**Valve sack filling and sealing station for powders**

**Who and why**
- Mid-size makers of food and chemical powders pack by hand. They get dusty rooms, uneven weights and valves that leak on the pallet.
- One operator puts on each empty sack. The station fills, weighs, seals and discharges it.

**Goals**
- Sacks of 5 to 50 kg, 420 to 620 mm from bottom to valve when full.
- Paper valves with a meltable lining, 156 to 165 mm wide when flat, standing about 50 mm out of the sack.
- One 25 kg sack a minute, at 0.8 kg/l. Some powders run freely, others sluggishly.
- Weight within 100 g.
- The valve leaves welded shut across its full width.
- Air displaced from the sack is not blown into the room.

**Fits into**
- Silo sleeve DN250, for a 254 mm tube whose top is 2,365 mm above the floor.
- Plant conveyor, belt 600 mm above the floor.
- 400 V three-phase with neutral, 50 Hz; air at 6 bar, G1/2.

**Limits**
- Floor space 3.6 x 2.0 m, height 3.1 m.
- Goes into running plants: no single lift above 1,000 kg.
- Indoors, 5 to 40 °C, dusty. Surfaces that touch powder must not rust, and the feeding chamber opens with hand tools for cleaning.
- No reach to moving parts while they run (EN ISO 13857); electrics to EN 60204-1.

**Business**
- 20 stations a year.
- Build cost at most €45,000 each; special tooling at most €5,000 in all.

**Maker**
- A special-machinery firm with machining, sheet, welding and finishing shops. It buys from foundries, forges, extruders, rubber and plastics moulders, platers, heat treaters and the usual catalogue suppliers.

# The design

**What the brief asks in numbers**

- A 25 kg sack at 0.8 kg/l is 31 l. If placing, sealing and discharge take 40 s of the minute, 20 s remain: about 94 l/min.
- At that rate 1.3 kg passes each second, so 100 g is under 0.1 s of flow. The feeder must slow down before it stops.
- 100 g is also only 1 N. Nothing that touches the sack may bypass the scale.
- A 50 kg sack puts 500 N on its support.
- The narrowest valve opens to 2 × 156 / π = 99 mm round, the widest to 105 mm.

**Layouts weighed**

| Question | Option | Result |
|---|---|---|
| Feeding | Fluidise and blow the powder in | Loses: the blowing air must also leave through the valve |
| | Gravity chute | Loses: sluggish powder stops in it |
| | **Horizontal screw** | Meters both kinds and holds powder back when it stands |
| Weighing | Cell under the sack's seat only | Loses: the clamped valve can carry more than 1 N unseen |
| | **Spout, clamp and seat on one frame** | The whole sack is weighed |
| Sealing | Second station beyond the belt | Loses: 0.5 m more makes 3.7 m long or 2.3 m deep |
| | **In the filling bay** | Fits |
| Screw drive | Motor in line | Loses: shaft end at 572 mm plus some 400 mm of motor reaches over the desk, which starts at 887 mm |
| | **Belt to a motor in the cabinet** | Uses space below the feeder |

**Getting powder through a 99 mm valve**

Everything nests inside the valve. A rubber sleeve of 95 mm sits on a spout of 88.9 mm with an 85.7 mm bore. Inside it, linked to it only by a soft rubber gaiter, runs a fixed barrel of 76.2 mm. A 107 mm collar stops even the widest valve.

The ring gap is 4.75 mm wide and 1,208 mm² in area. At 99 l/min the displaced air moves through it at 1.4 m/s to a jet aspirator with a filter. The sleeve inflates to seal the valve.

The screw is 63.5 mm across on a 34.9 mm core, with a lead of 56 mm. Each turn displaces 2,209 mm² × 51.2 mm = 0.113 l. The motor turns at 1,728 rpm at 60 Hz; pulleys of 63 and 125 mm give 871 rpm and about 99 l/min. Up to 50 Hz its 14.6 N·m becomes 29 N·m at the screw.

The screw is overhung, so no bearing stands in the powder outlet. Its core is a tube to keep it light. Whirling is estimated at 1,620 rpm, nearly twice its running speed.

**Weighing to 1 N**

The frame hangs from one 200 kg load cell. It weighs an estimated 110 kg, plus 50 kg of sack. Sliding guides would add friction, so four spring strips 0.76 mm thick guide it. Together they resist with 4 × 12EI/L³ = 23 N/mm, or 9 N at the estimated 0.4 mm of sink. This is repeatable and calibrates out.

The sack stands 300 mm from the cell's axis. With the strips' levels 1,731 mm apart, that is 500 × 300 / 1,731 = 87 N, shared by two strips at each level. The 3.1 m ceiling leaves room for this tall frame.

**Taking the sack off and presenting its valve**

A straight pull would free the valve but leave it pointing at the spout. The seat is therefore a chair that tilts 48° away, drawing the sack off and turning the valve upward. A 63 mm cylinder holds it: 1,682 N × 140 mm = 235 N·m. A 50 kg sack with its centre 350 mm above the pivot needs 500 × 0.35 × sin 48° = 130 N·m, and the chair itself adds an estimated 25 N·m. Two padded grips steady the sack.

A self-locking screw jack moves the chair over 250 mm, so its seat lies 395 to 645 mm below the spout's axis.

**Welding through dusty paper**

Hot jaws must heat the lining through the paper. Ultrasound makes the heat in the seam. The jaw opens to 120 mm, passes a 105 mm open valve and closes with (1,963 − 314) mm² × 0.6 MPa = 990 N. A screw stops the anvil 0.15 mm from the horn.

The head waits beside the sack's path. It travels 250 mm on two rails, comes down by up to 160 mm, and has 200 mm of reach set by handwheel. Both rails sit on one ground plate, because a welded frame is not flat enough; shims take up its twist.

**Keeping hands out, and getting through the door**

The operator reaches in at every sack, so a light curtain guards the loading place. Fixed panels and an interlocked door close the front and left side. Between them and the cabinet a 140 mm slot would let an arm through; a bent sheet welded to the cabinet narrows it to 5 mm. A flanged panel closes the bay's back, all but the sacks' way out. This is 820 mm wide for the belt and runs from 150 mm below it, for the end of the plant conveyor, to 700 mm above it, for the tallest sack. Curtain, door and two emergency stops act through one safety relay.

The 1,000 kg limit splits the station into platform, bay, cabinet, conveyor and desk, all bolted together on site. The bay has four eyes for lifting it alone.

**Materials and processes at 20 a year**

At this volume a casting pattern or press tool spreads over few pieces. The cost limits favour laser cutting, bending, welding and catalogue units.

| Pieces | Material | Process | What it asks of the shape |
|---|---|---|---|
| Platforms, bay | S235 tube | Saw, drill, weld, paint | Walls thick enough to tap |
| Cabinet, chair, brackets | S235 sheet and plate | Laser, bend, weld, paint | Stock gauges, holes clear of bends |
| Desk | DC01 sheet | Laser, bend, weld, powder coat | Closed corners |
| Trough, barrel, screw, spout | 304 | Laser, saw, bend, weld | Stock tube sizes |
| Guards | 6063 profile, 5052 sheet, polycarbonate | Saw, laser, bend, rout | Room to grow in the slots |
| Sealer slides | 6061, hardened shafts | Mill, turn | Bores from one set-up |
| Horn; anvil | Titanium; O1 tool steel | Mill; the anvil ground | Horn tuned to 20 kHz |
| Sleeve | Natural rubber | Moulded round a mandrel | Cone, collar and air stem in one |

Bought: motor, belt, cylinders, jack, load cell, ultrasonic set, rails, drum motor, controls, light curtain and aluminium tread plate.

**Order of assembly**

1. Weld and paint the structures; bolt the cabinet to its platform.
2. Fit screw, bearings, motor and belt.
3. Build the weighed frame with its chair, hang it on the cell and clamp the strips.
4. Add spout, sleeve and clamp, then the inlet with its valve.
5. Bolt down conveyor and bay; shim the rail plate, then fit carriage and head.
6. Add guards and desk, run cables and hoses, calibrate, and fill trial sacks.

**Check against the brief**

| Target | Verdict |
|---|---|
| 5 to 50 kg, 420 to 620 mm | Met: tilt 155 of 235 N·m, cell 160 of 200 kg, seat 395 to 645 mm |
| 25 kg sack a minute | Not shown: filling takes 19 s of its 20 s by displacement, with full flights and no slow-down. Partly filled flights and the slow-down have to be worked in, and the pulleys changed to suit; full cycle to be tested |
| Within 100 g | To be tested |
| Valves 156 to 165 mm, welded across their full width | All pass the sleeve. Full width missed for the widest: the horn is 165.1 mm wide, so a 165 mm valve must enter centred to 0.05 mm, which paper can't hold. Before release, horn and anvil must be made wider, the horn tuned afresh and the weld tested |
| Displaced air | Missed: drawn off and filtered, but the aspirator blows it out into the room. It needs an exhaust line that leads outside; to be tested |
| 3.6 x 2.0 x 3.1 m | Met: 3.20 x 1.78 x 2.76 m |
| Lifts to 1,000 kg | Met by estimate: the platform is about 370 kg; all above it totals about 1,020 kg, in four sections. The conveyor's rollers and belt alone take 35 kg of that, the cabinet's motor and weighed frame 132 kg and the bay's 63.5 mm tubes 168 kg, so no section passes 1,020 − 35 − 132 = 853 kg |
| Sleeve, conveyor, power, air | Met: 254 mm tube at 2,365 mm, belt at 600 mm, 400 V, G1/2 |
| No rust, opens for cleaning | Met: four bolts free the inlet above the trough. Standard springs in the shaft seals can rust, so the seals are bought with stainless steel ones; the rest of the powder's path is stainless steel, aluminium, bronze and rubber |
| No reach to moving parts | Missed: fixed guards close the slot beside the cabinet and the back of the bay, but the sacks' way out, 820 x 850 mm, still lets people reach in. Before release, it must get a light curtain that is muted only for a passing sack, and a safety relay with inputs for it. The places of the muting sensors and the distances of both curtains and the door from the moving parts have to be worked out. An 89 mm gap under the guards also lets an arm in: beside the cabinet, the chair's bracket moves about 100 mm behind it, not the 850 mm asked. Above the bay's open top at 2,180 mm, the sealer's lift rods reach 2,442 mm. A strip below and a cover above must close both |
| Electrics to EN 60204-1; 5 to 40 °C and dust | To be tested |
| €45,000; €5,000 tooling | Not costed; welded sheet, stock tube and catalogue drives serve it, but parts and the sleeve's mould still need quotes |

The model still lacks the wider horn and anvil, the light curtain across the sacks' way out, the safety relay with inputs for it, the guards' strip and cover, the aspirator's exhaust line, and the pulleys for a faster screw.

Two more points stay open. With the chair at its top and the head at its lowest, the open jaw would hit the chair, so both must be set together. Height sensors, not in the model yet, must keep the head up when the two don't match. The motor mount's lowest resonance is estimated at 36 Hz against 29 turns a second; that margin needs measuring.

design.py (build123d, millimetres) builds the pieces and their assembly, and ends with product, the parts list, where each made piece names the folder of its shop programs. Its other words: bodies: what moves as one, the first standing still; joins: how the copies of a body hold; joints: a tree, each at 0 in the pose drawn; stops: copies that meet at the end of a range; loops: pins that close a linkage; couples: gears, screws, belts and cables; cables: drawn only; order: each copy with the way it comes from, and how far; show: about six seconds of the product at work; carries: the load of its use; yearly: how many are made in a year; spec: the ratings, loads, sizes and flows of such a product. Part 1 of 6:

FILE: design.py
"""Valve sack station: a screw packer on a scale, a tilting chair, an ultrasonic sealer, a conveyor, guards and a control desk."""
import re
from functools import cache
from itertools import cycle, pairwise, product as grid
from math import atan2, cos, degrees, radians, tan

from build123d import *


UP, DOWN, LEFT, RIGHT, FRONT, BACK = (0, 0, 1), (0, 0, -1), (-1, 0, 0), (1, 0, 0), (0, -1, 0), (0, 1, 0)
XY, XZ, YZ, MID = Plane.XY, Plane.XZ, Plane.YZ, [(0, 0)]


def pm(half, mid=0):
    return mid - half, mid + half


def rows(us, vs):
    return list(grid(us, vs))


def ring(d, count, start=0):
    return [(p.position.X, p.position.Y) for p in PolarLocations(d / 2, count, start)]


# Sheet gauges; tap drills and clearance holes of metric screws
T2, T3, T5, T6, T8, T10, T13, T16, T19 = 1.9, 3.04, 4.76, 6.35, 7.94, 9.53, 12.7, 15.88, 19.05
TAP_DRILL = {5: 4.2, 6: 5, 8: 6.8, 10: 8.5, 12: 10.2, 14: 12, 16: 14.5}
C5, C6, C8, C10, C12 = 5.5, 6.6, 9, 11, 13.5
NUT_HOLE = {5: 7, 6: 9, 8: 11}  # rivet nuts give thin sheet its threads
WASHER = (30, 10.5, 2.5)  # ISO 7093, over the wide holes of the hold-down bolts
TAKE_UP_LUG, TAKE_UP_LONG = 34, 80  # from the tip of a belt's take-up screw to its lug and to its head

# Bay frame
DECK, TUBE, TUBE_WALL, BRACE, BRACE_WALL, BRACE_LEAN = 131, 63.5, 6.35, 38.1, 3, 24
BAY_X, BAY_Y, BAY_TOP, LOW_RAIL_TOP = (-1665, -135), (-455, 1200), 2180, 570
BAY_LONG, BAY_DEEP, BAY_MID = BAY_X[1] - BAY_X[0], BAY_Y[1] - BAY_Y[0], Vector(sum(BAY_X), sum(BAY_Y)) / 2
POST_X, POST_Y = pm((BAY_LONG - TUBE) / 2, BAY_MID.X), pm((BAY_DEEP - TUBE) / 2, BAY_MID.Y)
BEAM_Z, SOFFIT, BEAM_SPAN = BAY_TOP - TUBE / 2, BAY_TOP - TUBE, (BAY_Y[0] + TUBE, BAY_Y[1] - TUBE)
FOOT, FOOT_HOLES, GUSSET, CLEAT_X = (205, 160), rows(pm(75), [0]), (65, 150), pm(245, BAY_MID.X)
FOOT_BOLTS = [(x + u, y) for x, y in rows(POST_X, POST_Y) for u, _ in FOOT_HOLES]
GENERATOR, GENERATOR_HOLES = (380, 155, 380), rows(pm(210), [0])

# Guards
PROFILE, SLOT, VOID, VOID_PITCH, PEG = 35, (10.5, 4.6), (27, 6), 18, 20
GUARD_Z, GUARD_HIGH, WAIST, MULLION, DOOR_GAP = 220, 1900, 748, 707.5, 3
RETURN_Y, RETURN_WIDE, RETURN_FIX, PANEL_T, PANE_T = -470, 170, 62, 3.42, 4
DOOR_X, DOOR_Z = MULLION + PROFILE / 2 + DOOR_GAP, PROFILE + DOOR_GAP
DOOR_WIDE, DOOR_HIGH, DOOR_WAIST = BAY_LONG - DOOR_X - DOOR_Z, GUARD_HIGH - 2 * DOOR_Z, WAIST - DOOR_Z
FIX_Z, HINGE_Z, PULL_Z, BOW_Z, PULL_HOLES, BOW_HOLES = (200, 900, 1600), (300, 1530), 857, 1040, pm(50), pm(72)
HINGE_R, HINGE_LONG, LEAF_T, LEAF_HOLES, SENSOR_HOLES = 5, 50, 2.5, pm(15), pm(30)
FRONT_GUARD = Pos(BAY_X[0], BAY_Y[0] - PROFILE / 2, GUARD_Z)
SIDE_GUARD = Pos(BAY_X[0] - PROFILE / 2, BAY_Y[1], GUARD_Z) * Rot(Z=-90)
RETURN_GUARD = Pos(BAY_X[1] + PROFILE / 2, RETURN_Y, GUARD_Z) * Rot(Z=90)
DOOR = FRONT_GUARD * Pos(DOOR_X, 0, DOOR_Z)
DOOR_HINGES = [DOOR * Pos(-DOOR_GAP / 2, -PROFILE / 2 - HINGE_R, z) for z in HINGE_Z]
RAIL_LEVELS = (PROFILE / 2, GUARD_HIGH - PROFILE / 2, WAIST)
TARGET_FACE, TARGET_T = (90, 25), 10
TARGET_X = POST_X[1] - TUBE / 2 - LEAF_T - TARGET_FACE[0] / 2 - DOOR.position.X
FIX_HOLE, BACK_WALL = (7.5, 13), (VOID_PITCH + VOID[1]) / 2  # the screws clamp the profile's back wall
BACK_GUARD, BACK_FLANGE, BACK_FIX = Pos(BAY_MID.X, BAY_Y[1], GUARD_Z), 30, 16
BACK_HOLES, WAY_OUT, WAY_OUT_Z = rows(pm(POST_X[1] - BAY_MID.X - BACK_FIX), FIX_Z), (820, 850), 655

# Cabinet, from the middle of its base
CAB_X, CAB_LONG, CAB_DEEP, CAB_HIGH, SKIRT_HIGH, TOE, LEDGE = 387, 720, 480, 1260, 228, 55, (9.525, 25.4)
CABINET, CAB_TOP, CAB_LEFT = Pos(CAB_X, 0, DECK), CAB_HIGH + T6, CAB_X - CAB_LONG / 2
CAB_BOLT_X, CAB_BOLT_Y, RIB_PITCH = pm(180), 270, 348
SLOT_GUARD = (20, 145, 55, 1820)  # its lap on the cabinet, reach, return and height; it ends 5 short of the return guard
COVER_Z, COVER_HIGH, FRONT_COVER, END_COVER = 740, 915, 625, 390
FRONT_COVER_HOLES, END_COVER_HOLES = (rows(pm(w / 2 - 14), (COVER_Z, *pm(441, COVER_Z))) for w in (FRONT_COVER, END_COVER))
BELT_GUARD, BELT_GUARD_X, GUARD_CLEAT, CLEAT_HOLES, SADDLE_HOLES = (220, 220, 170), 223, 25.4, rows(pm(80), [12.7]), rows([-20], pm(24))
VALVE_BOX, VALVE_BOX_AT, ISLAND_HOLES, LID_HOLES = (484, 372, 125), (110, 175), rows(pm(110), [42]), rows(pm(120), [115])
TRAY_X, TRAY_Z, TRAY_DEEP, STAY_X = (-100, 475), (895, 1110), 270, 395
DUCT, DUCT_Z, CABLE_HOLE, BOX_ENTRY, WALL_ENTRY = (127, 50.8), 50, 40, (170, 40), (-200, 290)
GRILLE = (8, 96, 14, 7)  # slot's width, length, pitch and count

# Loading place, behind the cabinet
CURTAIN_D, CURTAIN_Y, CURTAIN_Z, CURTAIN_HOLES = 28, 17, (390, 1890), [(20, 450), (-20, 1830)]
CURTAINS = [Pos(CAB_LEFT - 5, CAB_DEEP / 2), Pos(POST_X[1], BEAM_SPAN[1]) * Rot(Z=180)]
STATION_AT, STATION_DEEP, STATION_HOLES, SACK_SENSOR_Z = (-250, 1020), 55, rows([0], pm(66)), -100
STATION_STOP, STATION_START = Pos(0, -25, STATION_DEEP), Pos(0, 28, STATION_DEEP)
BACK_NUTS = [(CURTAINS[0].position.X - CAB_X + CURTAIN_HOLES[0][0], CURTAIN_HOLES[0][1] - DECK), *[(STATION_AT[0], STATION_AT[1] + v) for _, v in STATION_HOLES]]

# Feeder, from where the inlet's axis crosses the screw's
AXIS_X, AXIS_Z, DRUM_D, LID_Z, INLET_D, INLET_TOP = 156, 1495, 400, 76, 254, 870
FEEDER, DRUM_Z, INLET_Z, INLET_BOLTS = Pos(AXIS_X, 0, AXIS_Z), DECK + CAB_TOP - AXIS_Z, LID_Z + T10, ring(280, 4)
DRUM_SLOT = (24, -40)  # degrees and floor of the slots for barrel and neck
TROUGH, BARREL_D, BARREL_BORE, BARREL_TIP, NECK_END = 130, 76.2, 73, -636, 222
SCREW_ROOT, FLIGHT, SCREW_LEAD, SCREW_TURNS, SCREW_TIP = 34.925, (14.287, 4.76), 56, 15, -628
FLIGHT_R, CORE_WALL, SHAFT_TAP = (SCREW_ROOT + FLIGHT[0]) / 2 + 0.05, 3.175, (10, 24)
SPIGOT_D, SPIGOT_X, WELD_GROOVE = SCREW_ROOT - 2 * CORE_WALL - 0.25, (118, 168), 2.5
SPIGOT = [(SPIGOT_D - 2, SPIGOT_X[0]), (SPIGOT_D, SPIGOT_X[0] + 1), (SPIGOT_D, SPIGOT_X[1]), (SCREW_ROOT - 2 * WELD_GROOVE, SPIGOT_X[1]), (SCREW_ROOT, SPIGOT_X[1] + WELD_GROOVE)]
FLANGE_D, FLANGE_T, FLANGE_X, FLANGE_BOLTS, HOUSING_D, HOUSING_END = 112, 12, NECK_END + 9, ring(92, 4, 45), 70, 361
CIRCLIP, CIRCLIP_GROOVE, SEAT_D, NECK_FOOT = (55, 45.6, 2), 2.15, 25.01, 60  # DIN 472 52 x 2; seats 25 k5
BEARING, BEARING_X, SHOULDER_BORE, REGISTER, SHAFT_END = (25, 52, 15), (256, 340), 45, (69, 8), 416
SEAL, SEAL_X, PURGE_Z, PULLEY_BORE, SPACER_D = (35, 55, 8), (FLANGE_X - REGISTER[1], 241), FLANGE_T / 2, 24, 32  # DIN 3760, on 35 h11
SHAFT_STEPS = [(SCREW_ROOT, BEARING_X[0] - 5), (31.5, BEARING_X[0]), (SEAT_D, BEARING_X[0]), (SEAT_D, BEARING_X[1] + 13), (PULLEY_BORE, BEARING_X[1] + 15),
               (PULLEY_BORE, SHAFT_END - 2), (PULLEY_BORE - 2, SHAFT_END - 1)]  # diameter and place, from the cone that leads the seals on
SHAFT_RELIEF = [(SEAT_D, BEARING_X[0] + 18), (24.5, BEARING_X[0] + 20), (24.5, BEARING_X[1] - 5), (SEAT_D, BEARING_X[1] - 3)]
RIBS_WIDE, PULLEY_D, PULLEY_WIDE, BELT_CENTRES, KEY, KEY_SEAT = 28, (125, 63), 48, 683, (32, 8, 7), 4
BELT_X, TAKE_UP = SHAFT_END - RIBS_WIDE / 2 - 3, 30
MOTOR, MOTOR_BOLTS, MOTOR_FLANGE, MOTOR_SPIGOT = FEEDER * Pos(SHAFT_END - 60, 0, -BELT_CENTRES), ring(130, 4, 45), 160, (110, 3.5)  # IEC 100 face flange FT130
MOTOR_PLATE_HIGH, MOTOR_STAY_Y = 320, -195
MOTOR_WASHER = (16, 8.4, 1.6)  # ISO 7089, over the motor plate's slots
VALVE_Z, BOSS, BOSS_SPIGOT, DISC_HOLES, LIP_GAP, LIP_SQUEEZE = 250, (33, 39), 28.3, rows([0], (-75, -25, 25, 75)), 7, 1
BOSS_FLANGE, ACTUATOR_HOLES, STEM_D, STEM_HEAD, STEM_FLAT = (65, 8), ring(50, 4, 45), 19.05, 18, 7  # ISO 5211 F05 with a flat head of 14 on 18
LIP_T, LIP_BORE, LIP_HOLES, LIP_CLAMPED = 3, 184, ring(210, 6), 2.6
VALVE, BOSS_END, INLET_R = FEEDER * Pos(0, 0, VALVE_Z), INLET_D / 2 + BOSS[1], INLET_D / 2 - T2
STEM_FLATS, STEM_BUSH = ((10 - INLET_R, INLET_R), (BOSS_END + 2, BOSS_END + 18)), (8, 10, 10)
INLET_RING, INLET_GROOVE, STEM_RING = (255, 3), (4.763, 2.3), (19, 2)  # O-rings, and the groove's width and depth

# Column and scale
COLUMN_Z, COLUMN_Y, LINTEL, MAST, MAST_X = (1205, 1950), (CAB_DEEP - TUBE) / 2, (63.5, 203.2), (310, 650, 50), -30
SCALE_COVER, SCALE_COVER_Z, HOOD, HOOD_AT = (180, 230, 432), 2032, (175, 228, 150), (-62, 2167)
SHELF_Z, SHELF_HOLES, CELL_X, CELL_Z, CELL = 2370, rows(pm(60), [T19 / 2]), -145, 2200, (51, 19, 76)
SHELF_WIDE = 180
BAR_D, BARS, BAR_Z, WEB_X, WEB_TOP, WEB = 31.75, rows([-15], pm(95)), (270, 1320), -105, 1985, (150, 40)
FLEXURE, FLEXURE_T, FLEXURE_PITCH, ANCHOR = (26, 30), 0.76, 104, 23
UPPER_LEVEL, LOWER_LEVEL = WEB_TOP + T16, BAR_Z[0]
UPPER_ANCHORS, LOWER_ANCHORS = rows([MAST_X - ANCHOR], pm(100)), rows([CAB_LEFT - ANCHOR], pm(140))
ANCHORS = [Pos(*p, UPPER_LEVEL) for p in UPPER_ANCHORS] + [Pos(*p, LOWER_LEVEL) for p in LOWER_ANCHORS]
OVERLOAD_STOP = Pos(CAB_LEFT - ANCHOR, 0, LOWER_LEVEL - T16 - 6.1)  # its head stands 0.8 under the unloaded yoke, which sinks 0.4 with a full sack
LINTEL_UNITS = (-110, 60)  # the sleeve's valve, and its regulator
ASPIRATOR, ASPIRATOR_HOLES = Pos(-150, -60, 2678), rows([MAST_X + MAST[2] / 2], (-110, -10))

# Spout, from where its axis crosses the weighed plate
SPOUT, SPOUT_D, SPOUT_BORE, SPOUT_X, SLANT, COLLAR_HOLES = Pos(WEB_X, 0, AXIS_Z), 88.9, 85.7, (-335, 22), 30, rows(pm(44), pm(44))
SLEEVE_D, SLEEVE_X, GAITER_X, GAITER_T, CLIP, STRETCH = 95, -247, (9, 56), 1.5, 9, 0.9
SLEEVE_NOSE, SLEEVE_COLLAR, BAND_X, BAND_D, SLEEVE_PORT, PORT_END = (-300, -288), (107, 14), (-280, -168), 93.4, -180, 66
VENT_X, VENT_BLOCK, ARM, ARM_HOLES, ARM_Z = (-150, -110, -70), (25.4, 19.05), (69.85, 38.1), pm(18), 164
SLIDE_BOX, SLIDE_STROKE, SLIDE_HOLES, SLIDE_FIX, SLIDE_RODS = (120, 54), 100, pm(25), 39, rows(pm(43), [0])  # bore 40, between two guide rods
SLIDE_LONG, YOKE, YOKE_T, PAD_HOLES = 44 + SLIDE_STROKE, (118, 44), 12, rows(pm(25), [0])
PAD_T, GRIP_PAD, SHELF_TAIL = 12, (180, 190), (158, 10)  # the tail of a grip's shelf: its end, and its width there
CLAMP_TRAVEL = ARM_Z - SLIDE_FIX - 2 - YOKE_T - PAD_T - SLEEVE_D / 2  # the pad meets the sleeve with stroke to spare
CLAMP = SPOUT * Pos(SLEEVE_X, 0, ARM_Z - SLIDE_FIX) * Rot(180, 0, -90)

# Chair, from its pivot
PIVOT_X, PIVOT_Z, TILT, TILT_STROKE, TILT_PINS = -445, 900, 48, 125, 379  # the tilt brings the sack's valve under the head
CHAIR, LEVER_PIN = Pos(PIVOT_X, 0, PIVOT_Z), (TILT_STROKE / 2 / tan(radians(TILT / 2)), -TILT_STROKE / 2)
TILT_BASE, BRACKET_FRONT = CHAIR * Pos(LEVER_PIN[0], 0, LEVER_PIN[1] - TILT_PINS), PIVOT_X + 85
SEAT_Z, SEAT_X, CHAIR_WIDE, SHIELD_X, SHIELD_TOP, GRIP = 34, (-175, 175), 300, -75, (340, 280), (0, 230)
PIN_D, PIN_LONG, HUB, CLEVIS_D = 19.05, 260, (38.1, 20.1), 16
BASE_FORK, ROD_FORK = (70, 40, 20, 32), (32, 16.2, 32, 64)  # width, gap, throat and length: ISO 15552 MP2 and ISO 8140
BUSH, BUSH_TIGHT, BUSH_PLAY = (PIN_D, 22.225, 19.05), 0.06, 0.08  # shaft, seat and length
BRACKET_Z, BRACKET_BACK, GUIDE_BUSH, JACK_X, JACK_TOP, JACK_RANGE = (387, 850), 17, (32, 38, 22), -150, 740, (-90, 160)
BUSH_FLANGE, BUSH_SEAT, BEAD = (44, 3), GUIDE_BUSH[1] - 0.04, (0.45, T13 + 0.3)
JACK, JACK_HOLES, CHAIR_VALVE_X = Pos(JACK_X, 0, LOWER_LEVEL), rows(pm(35), pm(35)), -105
GRIPS = [CHAIR * Pos(GRIP[0], 0, GRIP[1]) * Rot(Z=a) * Pos(0, -CHAIR_WIDE / 2 - 6) * Rot(X=-90) for a in (0, 180)]

# Sealer: the carriage from the top of its plate, the cross slide from the middle of its block, the head from the horn's face
RAIL_X, RAIL_Y, RAIL_HOLES, RAIL_HIGH, RUNNER_HOLES = (POST_X[0], -1290), (-340, 80), rows([0], range(-310, 80, 60)), 40, rows(pm(17.5), pm(25))
RAIL_PLATE_T, RAIL_SHIM, RAIL_FIX = 15.6, (24, 10.5, 1.5), rows([0], (-360, 100))
RAIL_Z = SOFFIT - RAIL_SHIM[2] - RAIL_PLATE_T
SEALER_X, TRAVERSE, HEAD_TILT = -1085, 250, 25
JAW_GAP, JAW_OPEN, JAW_SHUT, JAW_STROKE = 60, 120, 0.15, 125  # as drawn, wide open round the valve, and on the gap screw
LIFT, REACH = 160, (-35, 165)  # the tallest sack needs a lift of 141 and a reach of -29, the shortest 58 and 157
SET_LIFT, SET_REACH = 111, 38  # for the chair's height as drawn
CARRIAGE_Z, LIFT_DROP, BLOCK, HEAD_BLOCK = RAIL_Z - RAIL_HIGH, 43, (110, 63.5, 152.4), (110, 127, 69.85)
CROSS_Z = CARRIAGE_Z - LIFT_DROP - T13 - BLOCK[2] / 2
CARRIAGE, CROSS = Pos(SEALER_X, -TRAVERSE, CARRIAGE_Z), Pos(SEALER_X, -TRAVERSE, CROSS_Z)
HEAD_ON_CROSS = Pos(200, 0, -397) * Rot(Y=HEAD_TILT)
HEAD, RUNNERS = CROSS * HEAD_ON_CROSS, rows([x - SEALER_X for x in RAIL_X], [0])
CYLINDER, TIE_HOLES, ROD_D, CAP, PISTON = 65, rows(pm(23.25), pm(23.25)), 20, 17, 10  # ISO 15552 and ISO 21287, bore 50
STICK_OUT, ROD_END, ROD_NUT, END_BOSS = 37, (16, 32, 1.5), (24, 8), (40, 4)  # ISO 15552: thread M16 x 1.5 with its nut
SHORT_OUT, LIFT_END, LIFT_NUT, LIFT_EXTRA = 8, (12, 22, 1.25), (18, 6), 25  # ISO 21287: thread M12 x 1.25 with its nut, on an extended rod
COUPLER, COUPLER_STUD = (45, 71), ROD_END[1] - ROD_NUT[1]
LIFT_RODS, GUIDE_HIGH, DRIVE_POST, DRIVE_Z = rows([0], pm(70)), 190, (-137, 6), 157
LIFT_BUSH, LIFT_STOP, BUFFER_T = (BAR_D, 35.72, 31.75), (52, 12.7), 10
LIFT_TOP = GUIDE_HIGH + BUFFER_T + LIFT + LIFT_STOP[1]
STOP_COLLARS = [CARRIAGE * Pos(*p, LIFT_TOP - LIFT_STOP[1]) for p in LIFT_RODS]
TRAVERSE_LONG, LIFT_LONG, JAW_LONG, TILT_LONG = 106 + TRAVERSE, 45 + LIFT, 45 + JAW_STROKE, 121 + TILT_STROKE
POST_FACE = CARRIAGE * Pos(DRIVE_POST[0], DRIVE_POST[1] + TUBE / 2, DRIVE_Z) * Rot(X=90)
TRAVERSE_END = POST_FACE * Pos(Z=-COUPLER[1] - ROD_NUT[1])
TRAVERSE_BASE = TRAVERSE_END * Pos(Z=-STICK_OUT - TRAVERSE - TRAVERSE_LONG)
STAND_HOLES = [(x + u, y + v) for x, y in [*LIFT_RODS, *MID, DRIVE_POST] for u, v in TIE_HOLES]
RUNNER_SCREWS, BLOCK_HOLES = [(x + u, v) for x, _ in RUNNERS for u, v in RUNNER_HOLES], rows(pm(35), pm(21))
CROSS_RODS, CROSS_X, LEAD_X, LEAD_D, LEAD_THREAD, NUT_LONG = rows([0], pm(50)), (-267, BLOCK[0] / 2 - REACH[0]), (-400, 0), 15.875, (14, 2), 22
WHEEL_D, WHEEL_BORE, WHEEL_HUB, WHEEL_PIN, COLLAR, NUT_FLANGE, RELIEF = 100, 12, 22, (4, 14), (28, 12), (28, 4), (11, 4)
LEAD_SHOULDER, NUT_D = -BLOCK[0] / 2 - NUT_FLANGE[1] - REACH[1], BUSH[1] + 0.08
COLLARS, COLLAR_TAP = [CROSS * Pos(CROSS_X[0] + x) for x in (0.1, -T13 - COLLAR[1] - 0.1)], [Pos(COLLAR[1] / 2, 0, COLLAR[0] / 2)]
MOUNT_X, JAW_Z, HEAD_RODS, HEAD_BLOCK_Z, HEAD_PIVOTS = -152, 80, rows(pm(33), [164]), 151, [(-134, 137), (-89, 131)]
MOUNT_HOLES, RING_HOLES, HOOD_HOLES = rows([0], (132, 170)), rows(pm(37), pm(37)), rows([MOUNT_X - T19 / 2], (-15, 15))
HORN, HORN_TIP, BOOSTER_LONG, NODE, ANVIL, ANVIL_HOLES = (109, 165.1, 50.8), 18, 140, (82, 16), (31, 168, 31.75), rows(pm(50), [0])
HORN_SLOT, HORN_SLOTS = (11.113, 50), rows([-HORN[0] / 2], pm(27))  # keep the amplitude even across the seam
ANVIL_X, NODE_X, HORN_FILLET, RIBS = JAW_GAP + ANVIL[0], MOUNT_X - T19, 9.525, (6.35, 12, 2, 0.762)  # ribs: between, over, high, root radius
NODE_SEAT, LEAD_IN, GAP_AT = (NODE[0] + 0.1, 2), (-6.5, 35), (0, JAW_Z - 22)  # the anvil's lead-in: where it starts, and its angle
RING_X, GAP_HEAD = NODE_X + NODE_SEAT[1] - NODE[1], MOUNT_X + JAW_LONG + JAW_GAP - JAW_SHUT

# Conveyor, from the middle of its base
CONVEYOR_AT, CONVEYOR_WIDE, ROLLER_Y, ROLLER_Z, ROLLER_D, NIP = (-995, 385), 790, (-660, 650), 410, 113, 5  # no gap at a nip takes a finger
BED_Z, AXLE_FLATS, AXLE_WASHER, TAKE_UP_BLOCK = ROLLER_Z + ROLLER_D / 2 - 1, (25, 20), (36, 10.5, 3), 36
CONVEYOR, LEG_Y, LEG_WIDE, LEG_BOLT_X = Pos(*CONVEYOR_AT, DECK), (-420, 0, 420), 120, CONVEYOR_WIDE / 2 + 35
AXLE_END, BELT_WIDE, DRUM_GLAND = CONVEYOR_WIDE / 2 + 5, CONVEYOR_WIDE - 2 * NIP, (18, 40)
LEG_BOLTS = rows(pm(LEG_BOLT_X, CONVEYOR_AT[0]), [CONVEYOR_AT[1] + y for y in LEG_Y])
GUIDE_Y, GUIDE_PATH, GUIDE_RIB = (-636, 267), [(0, BED_Z), (0, 915), (-57, 1047)], 30

# Desk, from the middle of its lower rear edge
DESK_X, DESK_Y, PLINTH, DESK_DEEP, DESK_WIDE, DESK_HIGH, DESK_SLOPE = 887, 80, (368, 732, 100), 400, 750, 949, 17
DESK, LID_ON_DESK = Pos(DESK_X, DESK_Y, DECK + PLINTH[2]), Pos(0, 0, DESK_HIGH) * Rot(Y=DESK_SLOPE)
LID_LONG, LID_HIGH, LID_LIP, LID_GAP, LID_OPEN, THROAT, NOSE_Z = 552, 20, (25, 22), 4, 90, 678, 725
PANEL = DESK * LID_ON_DESK * Pos(Z=LID_HIGH)
INDICATOR, TERMINAL, STOP_AT, LAMPS = ((72, 144), (95, 0)), ((215, 210), (268, -178)), (225, 268), rows((178, 280), [45])
BUTTONS = rows((420, 462), (-225, -135, -45, 45, 135, 225))
DESK_DOOR, DESK_DOOR_Z, GASKET, AJAR, SWITCH_AT, LOCK_AT = (700, 645, 22), 339, 4, 7, (90, 185), (295, 0)
DESK_PIVOT, TONGUE_Z = DESK * Pos(DESK_DEEP + HINGE_R, -DESK_DOOR[0] / 2 - HINGE_R, DESK_DOOR_Z), -DESK_DOOR[2] - GASKET - T2
TONGUE_RAMP = (-28, 26.6, 3, 15)  # its direction, its foot's distance from the pivot, its rise and its angle
DOOR_FACE = DESK_PIVOT * Rot(Z=-AJAR) * Pos(GASKET + DESK_DOOR[2] - HINGE_R, DESK_DOOR[0] / 2 + HINGE_R) * YZ.location
DESK_HINGES, MAIN_SWITCH, LOCK = [DESK_PIVOT * Pos(Z=z) for z in pm(248)], DOOR_FACE * Pos(*SWITCH_AT), DOOR_FACE * Pos(*LOCK_AT)
LID_HINGES = [DESK * Pos(-HINGE_R, y, DESK_HIGH + HINGE_R * tan(radians(DESK_SLOPE / 2))) * Rot(-90, 0, -90) for y in pm(250)]
SHOULDER, EAR, STAY_STROKE, LID_SCREW = 12, 34, 180, Pos(LID_LONG, 0, -31) * Rot(Y=90)
STAY_LUGS = [p * Pos(Y=DESK_WIDE / 2 - T2 - T19) * Rot(X=90) for p in (DESK * Pos(345, 0, 750), PANEL * Pos(110, 0, -EAR))]
STAY_PINS = [(p * Pos(Z=SHOULDER / 2)).position for p in STAY_LUGS]
STAY_SHUT, STAY_OPEN = ((LID_HINGES[0].position + (STAY_PINS[1] - LID_HINGES[0].position).rotate(Axis.Y, -a) - STAY_PINS[0]).length for a in (0, LID_OPEN))
STAY_BASE = Plane(STAY_PINS[0], BACK, STAY_PINS[1] - STAY_PINS[0]).location
PLINTH_AT, PLINTH_RETURN, PLINTH_BOLTS, PLINTH_SCREWS = DESK * Pos(DESK_DEEP / 2, 0, -PLINTH[2] / 2), 80, pm(130), pm(345)
PLINTH_FIX_X, DESK_FIX_X, TRIM, TRIM_HOLES = pm(160), pm(165), (275, 96), rows(pm(120), [0])
DESK_SCREWS, DESK_ENTRY, DESK_HOLE = rows(pm(DESK_FIX_X[1], DESK_DEEP / 2), PLINTH_SCREWS), (DESK_DEEP / 2, -DESK_Y), 63
GEAR, DIN_HOLES, MAINS_AT = DESK * Pos(T2 + 25, 0, 420) * YZ.location, rows(pm(295), [0]), (280, 80)
FAN, FAN_AT, VENT_Z = (120, 25), (-240, 90), (90, 800)
FAN_HOLES = rows(*[pm(52.5, v) for v in FAN_AT])
MODULES = {"Inverter": (-232, 110, 190, 150), "Controller": (-109, 130, 100, 75), "Safety relay": (-30, 22.5, 100, 115), "Jack driver": (-5, 22.5, 100, 115),
           "Power supply": (34, 50, 125, 110), "Starter": (73, 22.5, 100, 115), "Contactor": (110, 45, 80, 90),
           "Breaker": (162, 54, 85, 70), "Fuse holder": (202, 17.5, 80, 60), "Terminal block": (248, 64, 50, 45)}  # place on the rail and size
REGULATOR = CABINET * Pos(285, VALVE_BOX_AT[1] - 40, CAB_TOP + VALVE_BOX[1] + 54)
REGULATOR_HOLES, BOX_GLANDS = rows(pm(30), [68]), rows((-205, 20), [62])

# Platforms
TREAD, LUG, LUG_PITCH, SILL, SILL_WALL, SILL_INSET = 4, (44, 16, 1.5), 60, (50.8, 127), 11.112, 10
BAY_DECK, PACKER_DECK = ((-1770, 0), (-510, 1260)), ((0, 1360), (-300, 480))
DESK_JOIST_X = pm(PLINTH_FIX_X[1], DESK_X + DESK_DEEP / 2)
CAB_BOLTS, DESK_BOLTS = rows(pm(CAB_BOLT_X[1], CAB_X), pm(CAB_BOLT_Y)), rows(DESK_JOIST_X, pm(PLINTH_BOLTS[1], DESK_Y))


# ---- Features

def on(way, level, points=MID):
    """Places on the face that looks this way at this level; the points give the other two coordinates."""
    k = [abs(v) for v in way].index(1)
    return [Plane((*p[:k], level, *p[k:]), RIGHT if k else BACK, way).location for p in points]


def flanks(half, points):
    return on(FRONT, -half, points) + on(BACK, half, points)


def span(us, vs):
    return [(us[0], vs[0]), (us[1], vs[0]), (us[1], vs[1]), (us[0], vs[1])]


def face(size, *cuts, r=0):
    """A sketch of a diameter, a width and height or a list of corners, rounded by r, less each (size, places)."""
    with BuildSketch() as s:
        if isinstance(size, Sketch):
            add(size)
        elif isinstance(size, list):
            Polygon(*size, align=None)
        elif isinstance(size, tuple):
            Rectangle(*size)
        else:
            Circle(size / 2)
        if r:
            fillet(s.vertices(), r)
        for hole, places in cuts:
            with Locations(*places):
                add(face(hole), mode=Mode.SUBTRACT)
    return s.sketch


def slot(wide, travel, turn=0):
    with BuildSketch() as s:
        SlotCenterToCenter(travel, wide, rotation=turn)
    return s.sketch


def pad(size, ends, plane=XY, mode=Mode.ADD):
    """Extrudes a face between two levels of the axis that stands on the plane."""
    start = -ends[1] if plane is XZ else ends[0]
    extrude(plane.offset(start) * face(size), ends[1] - ends[0], plane.z_dir, mode=mode)


def cut(size, depth, places):
    extrude([f for p in places for f in (p * face(size)).faces()], -depth, mode=Mode.SUBTRACT)


def tap(d, depth, places):
    """Blind threads, each with its tap drill running on to a point."""
    r, drilled = TAP_DRILL[d] / 2, depth + d / 2
    with Locations(*places):
        add(turned([(0, 0), (d / 2, 0), (d / 2, -depth), (r, -depth), (r, -drilled), (0, -drilled - 0.6 * r)]), mode=Mode.SUBTRACT)


def plate(t, outline, *cuts, plane=XY, r=0):
    with BuildPart() as p:
        pad(face(outline, *cuts, r=r), (0, t), plane)
    return p.part


def bar(section, ends, plane=XY, holes=(), taps=()):
    """A length of one section; holes and taps are (diameter, depth, places)."""
    with BuildPart() as p:
        pad(section, ends, plane)
        for hole in holes:
            cut(*hole)
        for hole in taps:
            tap(*hole)
    return p.part


def hollow(w, h, wall):
    return face((w, h), (face((w - 2 * wall, h - 2 * wall), r=wall / 2), MID), r=1.5 * wall)


def pipe(d, bore):
    return face(d, (bore, MID))


def flatted(d, across):
    return face(d, ((d, d), rows([0], pm((d + across) / 2))))


def turned(points):
    """Revolves (radius, z) points about z."""
    with BuildPart() as p:
        with BuildSketch(XZ):
            Polygon(*points, align=None)
        revolve(axis=Axis.Z)
    return p.part


def folded(t, path, ends, plane=XY):
    """Sheet that lies left of the path, with bends of one thickness inside, or of 8 in plate."""
    with BuildPart() as p:
        with BuildSketch(mode=Mode.PRIVATE) as s:
            with BuildLine():
                FilletPolyline(*path, radius=t + (t if t < T6 else 8))
                offset(amount=t, side=Side.LEFT)
            make_face()
        pad(s.sketch, ends, plane)
    return p.part


def channel(t, wide, legs, ends, plane):
    return folded(t, [(-wide / 2, legs), (-wide / 2, 0), (wide / 2, 0), (wide / 2, legs)], ends, plane)


def tray(t, w, h, deep):
    """Sheet with four flanges folded up, welded corner to corner."""
    with BuildPart() as p:
        for across, along, plane in ((w, h, XZ), (h, w, YZ)):
            add(channel(t, across, deep, pm(along / 2 - 2 * t - 1), plane))
            for u in pm((across - t) / 2):
                pad(span(pm(t / 2, u), (2 * t + 1, deep)), pm(along / 2 - t - 0.3), plane)
    return p.part


def lump(*boxes, holes=()):
    """The outside of a bought unit, from (x, y, z) spans."""
    with BuildPart() as p:
        for xs, ys, zs in boxes:
            pad(face(span(xs, ys), r=1.5), zs)
        for hole in holes:
            cut(*hole)
    return p.part


# ---- Platforms

def tread(xs, ys, bolts=(), seats=()):  # bought cut to size; its holes and seats are made by hand on assembly
    """Rolled tread plate; its lugs are ground off on each seat (x, y, length, width)."""
    with BuildPart() as lug:
        with BuildSketch():
            Polygon((-LUG[0] / 2, 0), (0, -LUG[1] / 2), (LUG[0] / 2, 0), (0, LUG[1] / 2))
        extrude(amount=LUG[2], taper=55)
    us, vs = ([sum(e) / 2 + LUG_PITCH * (k - (n - 1) / 2) for n in [int((e[1] - e[0]) / LUG_PITCH + 0.3)] for k in range(n)] for e in (xs, ys))
    with BuildPart() as p:
        pad(face(span(xs, ys), *[(C10, [b]) for b in bolts]), (-TREAD, 0))
        add([Pos(u, v) * Rot(Z=45 + 90 * (i + j)) * lug.part for i, u in enumerate(us) for j, v in enumerate(vs)
             if all(abs(u - x) > (l + LUG[0]) / 2 or abs(v - y) > (w + LUG[0]) / 2 for x, y, l, w in seats)], clean=False)
    return p.part


def bay_deck(xs):
    return tread(xs, BAY_DECK[1], FOOT_BOLTS + LEG_BOLTS, [(*p, *FOOT) for p in rows(POST_X, POST_Y)] + [(*p, 80, LEG_WIDE) for p in LEG_BOLTS])


def make_left_deck():
    return bay_deck((BAY_DECK[0][0], BAY_DECK[0][0] / 2))


def make_right_deck():
    return bay_deck((BAY_DECK[0][0] / 2, 0))


def make_packer_deck():
    return tread(*PACKER_DECK, CAB_BOLTS + DESK_BOLTS, [(CAB_X, 0, CAB_LONG, CAB_DEEP + 2 * TOE), (DESK_X + DESK_DEEP / 2, DESK_Y, *PLINTH[:2])])


def make_skirt(a, b):
    return tread(pm((b - a) / 2 - TREAD), pm(SILL[1] / 2))


def sill(ends, plane, bolts):
    return bar(hollow(*SILL, SILL_WALL), ends, plane, [(10, SILL_WALL, on(UP, SILL[1] / 2, bolts))])


def make_bay_sill():
    return sill((BAY_DECK[0][0] + SILL_INSET, -SILL_INSET), YZ, {(x, 0) for x, _ in FOOT_BOLTS})


def make_bay_joist():
    return sill((POST_Y[0] + SILL[0] / 2, POST_Y[1] - SILL[0] / 2), XZ, {(0, y) for _, y in LEG_BOLTS})


def make_packer_sill():
    return sill((POST_X[1] + SILL[0] / 2, PACKER_DECK[0][1] - SILL_INSET), YZ, {(x, 0) for x, _ in CAB_BOLTS})


def make_desk_joist():
    return sill(pm(CAB_BOLT_Y - SILL[0] / 2), XZ, {(0, y) for _, y in DESK_BOLTS})


# ---- Bay frame

def beam(ends, plane, *taps):
    """Square tube, with (diameter, side, points) for the holes and threads in its walls."""
    return bar(hollow(TUBE, TUBE, TUBE_WALL), ends, plane, [(d, TUBE_WALL, on(way, sum(way) * TUBE / 2, points)) for d, way, points in taps])


def post(*taps):
    """z counts from the guards' lower edge."""
    return beam((DECK + T10 - GUARD_Z, SOFFIT - GUARD_Z), XY, *taps)


def make_corner_post():
    return post(*[(6, way, rows([(PROFILE - TUBE) / 2], FIX_Z)) for way in (FRONT, LEFT)])


def make_door_post():
    return post((6, FRONT, rows([(TUBE - PROFILE) / 2], FIX_Z)), (6, RIGHT, rows([RETURN_Y + RETURN_FIX - POST_Y[0]], RAIL_LEVELS)),
                (5, LEFT, [(0, WAIST + z) for z in SENSOR_HOLES]))


def make_handle_post():
    return post((6, LEFT, rows([(TUBE - PROFILE) / 2], FIX_Z)), (6, BACK, rows([BACK_FIX], FIX_Z)),
                (5, BACK, [((PROFILE - TUBE) / 2, BOW_Z + z) for z in BOW_HOLES]))


def make_rear_post():
    return post((5, FRONT, [(-x, z - GUARD_Z) for x, z in CURTAIN_HOLES]), (6, BACK, rows([-BACK_FIX], FIX_Z)))


def make_foot_plate():
    return plate(T10, FOOT, (C12, FOOT_HOLES), (12, MID), r=5)


def make_front_beam(*more):
    return beam(pm(BAY_LONG / 2 - T3), YZ, (C10, UP, rows(pm((BAY_LONG - TUBE) / 2), [0])), *more)


def make_rear_beam():
    return make_front_beam((6, FRONT, GENERATOR_HOLES))


def make_rail_beam():
    return beam(BEAM_SPAN, XZ, (10, DOWN, RAIL_FIX))


def make_low_rail():
    return beam(BEAM_SPAN, XZ, (4, DOWN, MID))


def make_cable_trunk():
    return bar(hollow(BRACE, TUBE, BRACE_WALL), (150, 420), XZ)


def make_beam_cap():
    return plate(T3, (TUBE, TUBE), plane=YZ, r=1.5 * TUBE_WALL)


def make_brace():
    long = (SOFFIT - LOW_RAIL_TOP) / cos(radians(BRACE_LEAN))
    with BuildPart() as p:
        pad(hollow(BRACE, BRACE, BRACE_WALL), (-long - BRACE, BRACE))
        for z, keep in ((0, Keep.BOTTOM), (-long, Keep.TOP)):
            split(bisect_by=Plane(Pos(Z=z) * Rot(X=-BRACE_LEAN)), keep=keep)
        cut(4, BRACE_WALL, on(FRONT, -BRACE / 2, [(0, 100 - long)]))  # vent
    return p.part


def make_gusset():
    return plate(T6, [(0, 0), (0, -GUSSET[1]), (8, -GUSSET[1]), (GUSSET[0], -8), (GUSSET[0], 0)], plane=XZ)


def make_cable_cleat():
    with BuildPart() as p:
        add(folded(T3, [(0, 30), (0, 0), (45, 0)], pm(35), YZ))
        cut(7, T3, on(FRONT, 0, [(0, 20)]))
    return p.part


def make_eye_pad():  # inside the beam
    return plate(T13, (TUBE - 10, 42), (10, MID))


def make_eye_bolt():  # DIN 580 M10; the four lift the bay alone, which is unbolted from its platform for transport
    with BuildPart() as p:
        pad(25, (0, 8))
        pad(10, (-17, 0))
        with Locations(Pos(Z=23.5) * Rot(X=90)):
            Torus(17.5, 5)
    return p.part


# ---- Guards: each profile runs along z between the corner connectors of its frame

def guard_section():  # core hole and chambers
    slots = (2 * SLOT[0], SLOT[1]), rows(pm(PROFILE / 2), [0])
    return face((PROFILE, PROFILE), (TAP_DRILL[8], MID), (face(VOID, r=1), rows([0], pm(VOID_PITCH / 2))), slots, r=2)


def profile(ends, ties=(), fixings=(), taps=(), tapped_ends=False):
    half = PROFILE / 2
    with BuildPart() as p:
        pad(guard_section(), ends)
        for z in ties:
            with Locations(*on(LEFT, -half, [(0, z)]), *on(RIGHT, half, [(0, z)])):
                CounterSinkHole(C8 / 2, 9, half, 90)
        for z in fixings:
            cut(FIX_HOLE[0], PROFILE, on(FRONT, -half, [(0, z)]))
            cut(FIX_HOLE[1], half + VOID_PITCH / 2, on(FRONT, -half, [(0, z)]))
        for z in taps:
            cut(5, VOID[1], on(FRONT, -half, [(0, z)]))
        if tapped_ends:
            cut(8, 20, on(DOWN, ends[0]) + on(UP, ends[1]))
    return p.part


def within(size):
    return PROFILE, size - PROFILE


def make_stile(taps=()):
    return profile(within(GUARD_HIGH), [WAIST], FIX_Z, taps)


def make_handle_stile():
    return make_stile([BOW_Z + z for z in BOW_HOLES])


def make_front_rail():
    return profile(within(BAY_LONG), [MULLION])


def make_mullion():
    return profile(within(GUARD_HIGH), [WAIST], taps=[DOOR_Z + z + v for z, v in rows(HINGE_Z, LEAF_HOLES)], tapped_ends=True)


def make_front_waist_rail():
    return profile(within(MULLION + PROFILE / 2), tapped_ends=True)


def make_side_rail():
    return profile(within(BAY_DEEP), [BAY_DEEP / 2], tapped_ends=True)


def make_side_mullion():
    return profile((WAIST + PROFILE / 2, GUARD_HIGH - PROFILE), tapped_ends=True)


def make_return_stile():
    return profile(within(GUARD_HIGH), [WAIST])


def make_return_rail():
    return profile(within(RETURN_WIDE), fixings=[RETURN_FIX], tapped_ends=True)


def make_hinge_stile():
    return profile(within(DOOR_HIGH), [DOOR_WAIST], taps=[z + v for z, v in rows(HINGE_Z, LEAF_HOLES)])


def make_lock_stile():
    return profile(within(DOOR_HIGH), [DOOR_WAIST], taps=[PULL_Z + z for z in PULL_HOLES])


def make_door_rail():
    return profile(within(DOOR_WIDE), tapped_ends=True)


def make_lock_rail():
    return profile(within(DOOR_WIDE), taps=[TARGET_X + x for x in SENSOR_HOLES], tapped_ends=True)


def infill(t, wide, low, high):
    """It stands in the slot of the rail whose middle is at low, with room to grow in the other three."""
    floor, room = PROFILE / 2 - SLOT[0], 1.5
    with BuildPart() as p:
        with BuildSketch(XZ) as s:
            add(face(span(pm((wide - PROFILE) / 2 - floor - room, wide / 2), (low + floor, high - floor - 2 * room))))
            chamfer(s.vertices(), 2 * SLOT[0] - 1)
        extrude(amount=t / 2, both=True)
    return p.part


def make_front_panel(wide=MULLION + PROFILE / 2, waist=WAIST):
    return infill(PANEL_T, wide, PROFILE / 2, waist)


def make_front_pane(wide=MULLION + PROFILE / 2, waist=WAIST, high=GUARD_HIGH):
    return infill(PANE_T, wide, waist, high - PROFILE / 2)


def make_side_panel():
    with BuildPart() as p:
        add(make_front_panel(BAY_DEEP))
        cut(slot(24, 30, 90), PANEL_T, on(FRONT, -PANEL_T / 2, [(BAY_DEEP / 2, WAIST)]))  # clears the mullion's screw
    return p.part


def make_side_pane():
    return make_front_pane((BAY_DEEP + PROFILE) / 2)


def make_return_panel():
    return make_front_panel(RETURN_WIDE)


def make_return_pane():
    return make_front_pane(RETURN_WIDE)


def make_door_panel():
    return make_front_panel(DOOR_WIDE, DOOR_WAIST)


def make_door_pane():
    return make_front_pane(DOOR_WIDE, DOOR_WAIST, DOOR_HIGH)


def make_back_guard():  # flanges stiffen it; its window lets the sacks out and the end of the plant's conveyor in
    with BuildPart() as p:
        add(folded(PANEL_T, [(BACK_FLANGE, GUARD_HIGH), (0, GUARD_HIGH), (0, 0), (BACK_FLANGE, 0)], pm(POST_X[1] - BAY_MID.X), YZ))
        cut(face(WAY_OUT, r=20), PANEL_T, on(BACK, PANEL_T, [(CONVEYOR_AT[0] - BAY_MID.X, WAY_OUT_Z)]))
        cut(C6, PANEL_T, on(BACK, PANEL_T, BACK_HOLES))
    return p.part


def make_corner_connector():  # the crush ribs on its pegs left off
    with BuildPart() as p:
        Box(PROFILE, PROFILE, PROFILE)
        chamfer(p.edges(), 1.5)
        for y in pm(VOID_PITCH / 2):
            pad(face(span(pm(VOID[0] / 2), pm(VOID[1] / 2, y)), r=1), (0, PROFILE / 2 + PEG))
            pad(face(span(pm(VOID[1] / 2, y), pm(VOID[0] / 2)), r=1), (0, PROFILE / 2 + PEG), YZ)
    return p.part


def make_hinge_leaf(side, wide, pin, screwed=False):
    """Half a hinge about z, whose leaf lies on the plane y = HINGE_R."""
    half = HINGE_LONG / 2
    with BuildPart() as p:
        pad(span((side * 1.5, side * wide), (HINGE_R - LEAF_T, HINGE_R)), pm(half))
        pad(2 * HINGE_R, pm(half))
        for ends in [pm(half / 2)] if pin else [(-half, 0.1 - half / 2), (half / 2 - 0.1, half)]:
            pad(pipe(2 * HINGE_R + 0.6, 5), ends, mode=Mode.SUBTRACT)
        if not pin:
            Hole(2.55)
        if screwed:
            cut(C5, LEAF_T, on(BACK, HINGE_R, rows([side * (PROFILE + DOOR_GAP) / 2], LEAF_HOLES)))
    return p.part


def make_door_pull():
    holes = on(UP, 30, rows([0], PULL_HOLES))
    return lump((pm(15), pm(65), (0, 30)), holes=[(C5, 30, holes), (11, 30 - LEAF_T, holes), ((70, 18), 20, on(LEFT, -15, [(0, 13)]))])


def make_bow_handle():
    with BuildPart() as p:
        with BuildLine(YZ):
            FilletPolyline((-58, 0), (-58, 50), (58, 50), (58, 0), radius=25)
        with BuildSketch(), Locations((0, -58)):
            Circle(5)
        sweep()
        for y in pm(66):
            pad(span(pm(8), pm(15, y)), (0, LEAF_T))
        cut(C5, LEAF_T, on(UP, LEAF_T, rows([0], BOW_HOLES)))
    return p.part


def make_door_interlock():  # it lies level on its bracket, face to face with the target
    (long, high), ys = TARGET_FACE, (TARGET_T + 0.3 - TUBE / 2, 12)
    with BuildPart() as p:
        pad(face(span(ys, pm(42)), (C5, rows([0], SENSOR_HOLES)), r=3), (-LEAF_T, 0), YZ)
        pad(face(span(ys, pm(high / 2)), r=1.5), (-LEAF_T - long, -LEAF_T), YZ)
    return p.part


def make_door_target():
    holes = on(UP, TARGET_T, rows([0], SENSOR_HOLES))
    return lump((pm(TARGET_FACE[1] / 2), pm(TARGET_FACE[0] / 2), (0, TARGET_T)), holes=[(C5, TARGET_T, holes), (11, TARGET_T - LEAF_T, holes)])


def make_light_curtain():  # sender or receiver, turned in its two brackets toward the other
    across = CURTAINS[1].position - CURTAINS[0].position
    with BuildPart() as p:
        aim = Pos(Y=CURTAIN_Y) * Rot(Z=degrees(atan2(-across.X, across.Y - 2 * CURTAIN_Y)))
        pad(aim * face(CURTAIN_D, ((CURTAIN_D, 6), [(0, CURTAIN_D / 2)])), CURTAIN_Z)
        for x, z in CURTAIN_HOLES:
            pad(span(pm(8), (0, 10)), pm(15, z))
            pad(face(span(pm(18, x / 2), pm(15, z)), (C5, [(x, z)])), (0, LEAF_T), XZ)
    return p.part

def make_stop_station():  # its cable comes in through its back
    with BuildPart() as p:
        add(lump((pm(34), pm(55), (0, STATION_DEEP)), (pm(12), pm(75), (0, LEAF_T)), holes=[(C5, LEAF_T, on(UP, LEAF_T, STATION_HOLES)), (22, 46, [STATION_START])]))
        add(STATION_STOP * plate(22, 36))
        cut(10.1, 48, [STATION_STOP * Pos(Z=22)])
        cut(17, 10, [STATION_STOP * Pos(Z=-26)])
    return p.part


# ---- Cabinet

def opening(wide):
    return face((wide - 56, COVER_HIGH - 56), r=20), [(0, COVER_Z)]


def vents(us, vs):
    """Grilles too narrow for a finger."""
    wide, long, pitch, count = GRILLE
    return slot(wide, long - wide), [(u, v + pitch * (k - (count - 1) / 2)) for u, v, k in grid(us, vs, range(count))]


def long_wall(*cuts):
    return plate(T3, span(pm(CAB_LONG / 2), (0, CAB_HIGH)), *cuts, plane=XZ)


def make_back_wall():
    return long_wall(vents((-200, 0, 200), (350, 1180)), (NUT_HOLE[5], BACK_NUTS), (20, [STATION_AT]))

def make_front_wall():
    return long_wall(opening(FRONT_COVER), (NUT_HOLE[5], FRONT_COVER_HOLES))


def end_wall(*cuts):
    return plate(T3, span(pm(CAB_DEEP / 2 - T3), (0, CAB_HIGH)), *cuts, plane=YZ)


def make_left_wall():  # cable hole
    return end_wall((CABLE_HOLE, [WALL_ENTRY]))


def make_right_wall():
    return end_wall(opening(END_COVER), (NUT_HOLE[5], END_COVER_HOLES), ((DUCT[0] + 2, DUCT[1] + 2), [(0, DUCT_Z)]))


def make_front_cover(wide=FRONT_COVER, holes=FRONT_COVER_HOLES):
    return plate(T3, span(pm(wide / 2), pm(COVER_HIGH / 2, COVER_Z)), (C6, holes), plane=XZ, r=4)


def make_end_cover():
    return make_front_cover(END_COVER, END_COVER_HOLES)


def make_slot_guard():  # shuts the slot between cabinet and return guard; notched round the cabinet's foot and ledge
    lap, reach, back, high = SLOT_GUARD
    with BuildPart() as p:
        add(folded(T3, [(lap, 0), (-reach, 0), (-reach, -back)], (0, high)))
        pad(span((-3, lap + 1), (-1, DECK + SKIRT_HIGH + LEDGE[1] - GUARD_Z + 5)), pm(5), XZ, Mode.SUBTRACT)
    return p.part


def make_top_plate():  # openings for belt and cables
    x, y = VALVE_BOX_AT
    with BuildSketch() as s:
        Rectangle(CAB_LONG, CAB_DEEP)
        with Locations((AXIS_X - CAB_X, 0)):
            Circle(DRUM_D / 2 + 6)
    return plate(T6, s.sketch, (face((50, 150), r=8), [(AXIS_X + BELT_X - CAB_X, 0)]), (6, [(x + u, y + v) for u, v in ISLAND_HOLES]),
                 (6, [(BELT_GUARD_X - BELT_GUARD[0] / 2 + u, v) for u, v in SADDLE_HOLES]), (CABLE_HOLE, [(x + BOX_ENTRY[0], y + BOX_ENTRY[1])]))


def make_cabinet_foot():
    with BuildPart() as p:
        add(folded(T5, [(0, SKIRT_HIGH), (0, 0), (TOE, 0)], pm(CAB_LONG / 2), YZ))
        cut(C12, T5, on(UP, T5, rows(CAB_BOLT_X, [CAB_BOLT_Y - CAB_DEEP / 2])))
    return p.part


def make_foot_rib():
    return plate(T6, [(8, 0), (TOE - T5, 0), (TOE - T5, 8), (5, 190), (0, 190), (0, 8)], plane=YZ)


def make_ledge():
    return bar(LEDGE, pm(CAB_LONG / 2), YZ)


def make_motor_plate():  # a screw pushes the motor down its slots to tension the belt
    return plate(T10, span((-210, CAB_DEEP / 2 - T3), pm(MOTOR_PLATE_HIGH / 2)), (slot(71, TAKE_UP, 90), MID), (slot(C8, TAKE_UP, 90), MOTOR_BOLTS), plane=YZ)


def make_motor_ring():  # takes the motor's spigot, so that the motor can slide on its plate
    return plate(T5, MOTOR_FLANGE, (MOTOR_SPIGOT[0] + 0.6, MID), (C8, MOTOR_BOLTS), plane=YZ)


def make_motor_stay():  # runs from wall to wall and carries the motor plate's free corner
    return bar(hollow(BRACE, BRACE, BRACE_WALL), pm(CAB_LONG / 2 - T3, CAB_X), YZ, [(4, BRACE_WALL, on(DOWN, -BRACE / 2, [(AXIS_X, 0)]))])


def make_belt_guard():
    long, wide, high = BELT_GUARD
    return folded(T2, [(wide / 2, 0), (wide / 2, high), (-wide / 2, high), (-wide / 2, 0)], pm(long / 2 - T2), YZ)


def guard_end(*cuts):
    return plate(T2, span(pm(BELT_GUARD[1] / 2), (0, BELT_GUARD[2])), *cuts, plane=YZ, r=2 * T2)


def make_guard_end():
    return guard_end((C6, CLEAT_HOLES))


def make_guard_fork():
    return guard_end((slot(HOUSING_D + 4, -2 * DRUM_Z, 90), MID))


def make_guard_saddle():  # shuts the fork's slot
    with BuildPart() as p:
        add(folded(T2, [(-32, 0), (T2, 0), (T2, -DRUM_Z - 20)], pm(HOUSING_D / 2), XZ))
        cut(HOUSING_D + 4, T2, on(LEFT, 0, [(0, -DRUM_Z)]))
        cut(C6, T2, on(DOWN, 0, SADDLE_HOLES))
    return p.part


def make_grommet(d, grip):
    r = d / 2
    return turned([(r - 4, 3), (r + 3, 3), (r + 3, 0), (r + 0.4, 0), (r + 0.4, -grip), (r + 1.5, -grip), (r, -grip - 4), (r - 4, -grip - 4)])


def make_guard_cleat():
    return bar(span((-GUARD_CLEAT, 0), (0, GUARD_CLEAT)), pm(95), XZ, taps=[(6, 14, on(RIGHT, 0, CLEAT_HOLES))])


def make_valve_box():
    w, h, deep = VALVE_BOX
    x, y = REGULATOR.position.X - CAB_X - VALVE_BOX_AT[0], REGULATOR.position.Y - VALVE_BOX_AT[1]
    with BuildPart() as p:
        add(tray(T3, w, h, deep))
        cut(C6, T3, on(BACK, h / 2, ISLAND_HOLES))
        cut(CABLE_HOLE, T3, on(BACK, h / 2, [BOX_ENTRY]) + on(LEFT, -w / 2, [(0, BOX_ENTRY[1])]))
        cut(NUT_HOLE[5], T3, on(FRONT, -h / 2, [(x + u, y + v) for u, v in REGULATOR_HOLES]) + on(LEFT, -w / 2, LID_HOLES) + on(RIGHT, w / 2, LID_HOLES))
        for d, at in zip((40.4, 20.4), BOX_GLANDS):
            cut(d, T3, on(FRONT, -h / 2, [at]))
    return p.part


def make_valve_box_lid():
    w, h, deep = VALVE_BOX
    with BuildPart() as p:
        add(folded(T2, [(w / 2 + T2, deep - 22), (w / 2 + T2, deep + 2 * T2), (-w / 2 - T2, deep + 2 * T2), (-w / 2 - T2, deep - 22)], pm(h / 2), XZ))
        cut(C6, w + 2 * T2, on(RIGHT, w / 2 + T2, LID_HOLES))
    return p.part


def make_sack_tray():
    high = TRAY_Z[1] - TRAY_Z[0]
    with BuildPart() as p:
        add(channel(T3, TRAY_DEEP, high, TRAY_X, YZ))
        pad([(STAY_X + 15, 0), (TRAY_X[1], 0), (TRAY_X[1], high), (STAY_X + 15, 20)], pm(TRAY_DEEP), XZ, Mode.SUBTRACT)
    return p.part


def make_tray_stay():
    x, foot = STAY_X, CAB_LONG / 2
    return plate(T6, [(x, 0), (foot - 20, -520), (foot - 8, -520), (x + 12, 0)], plane=XZ)
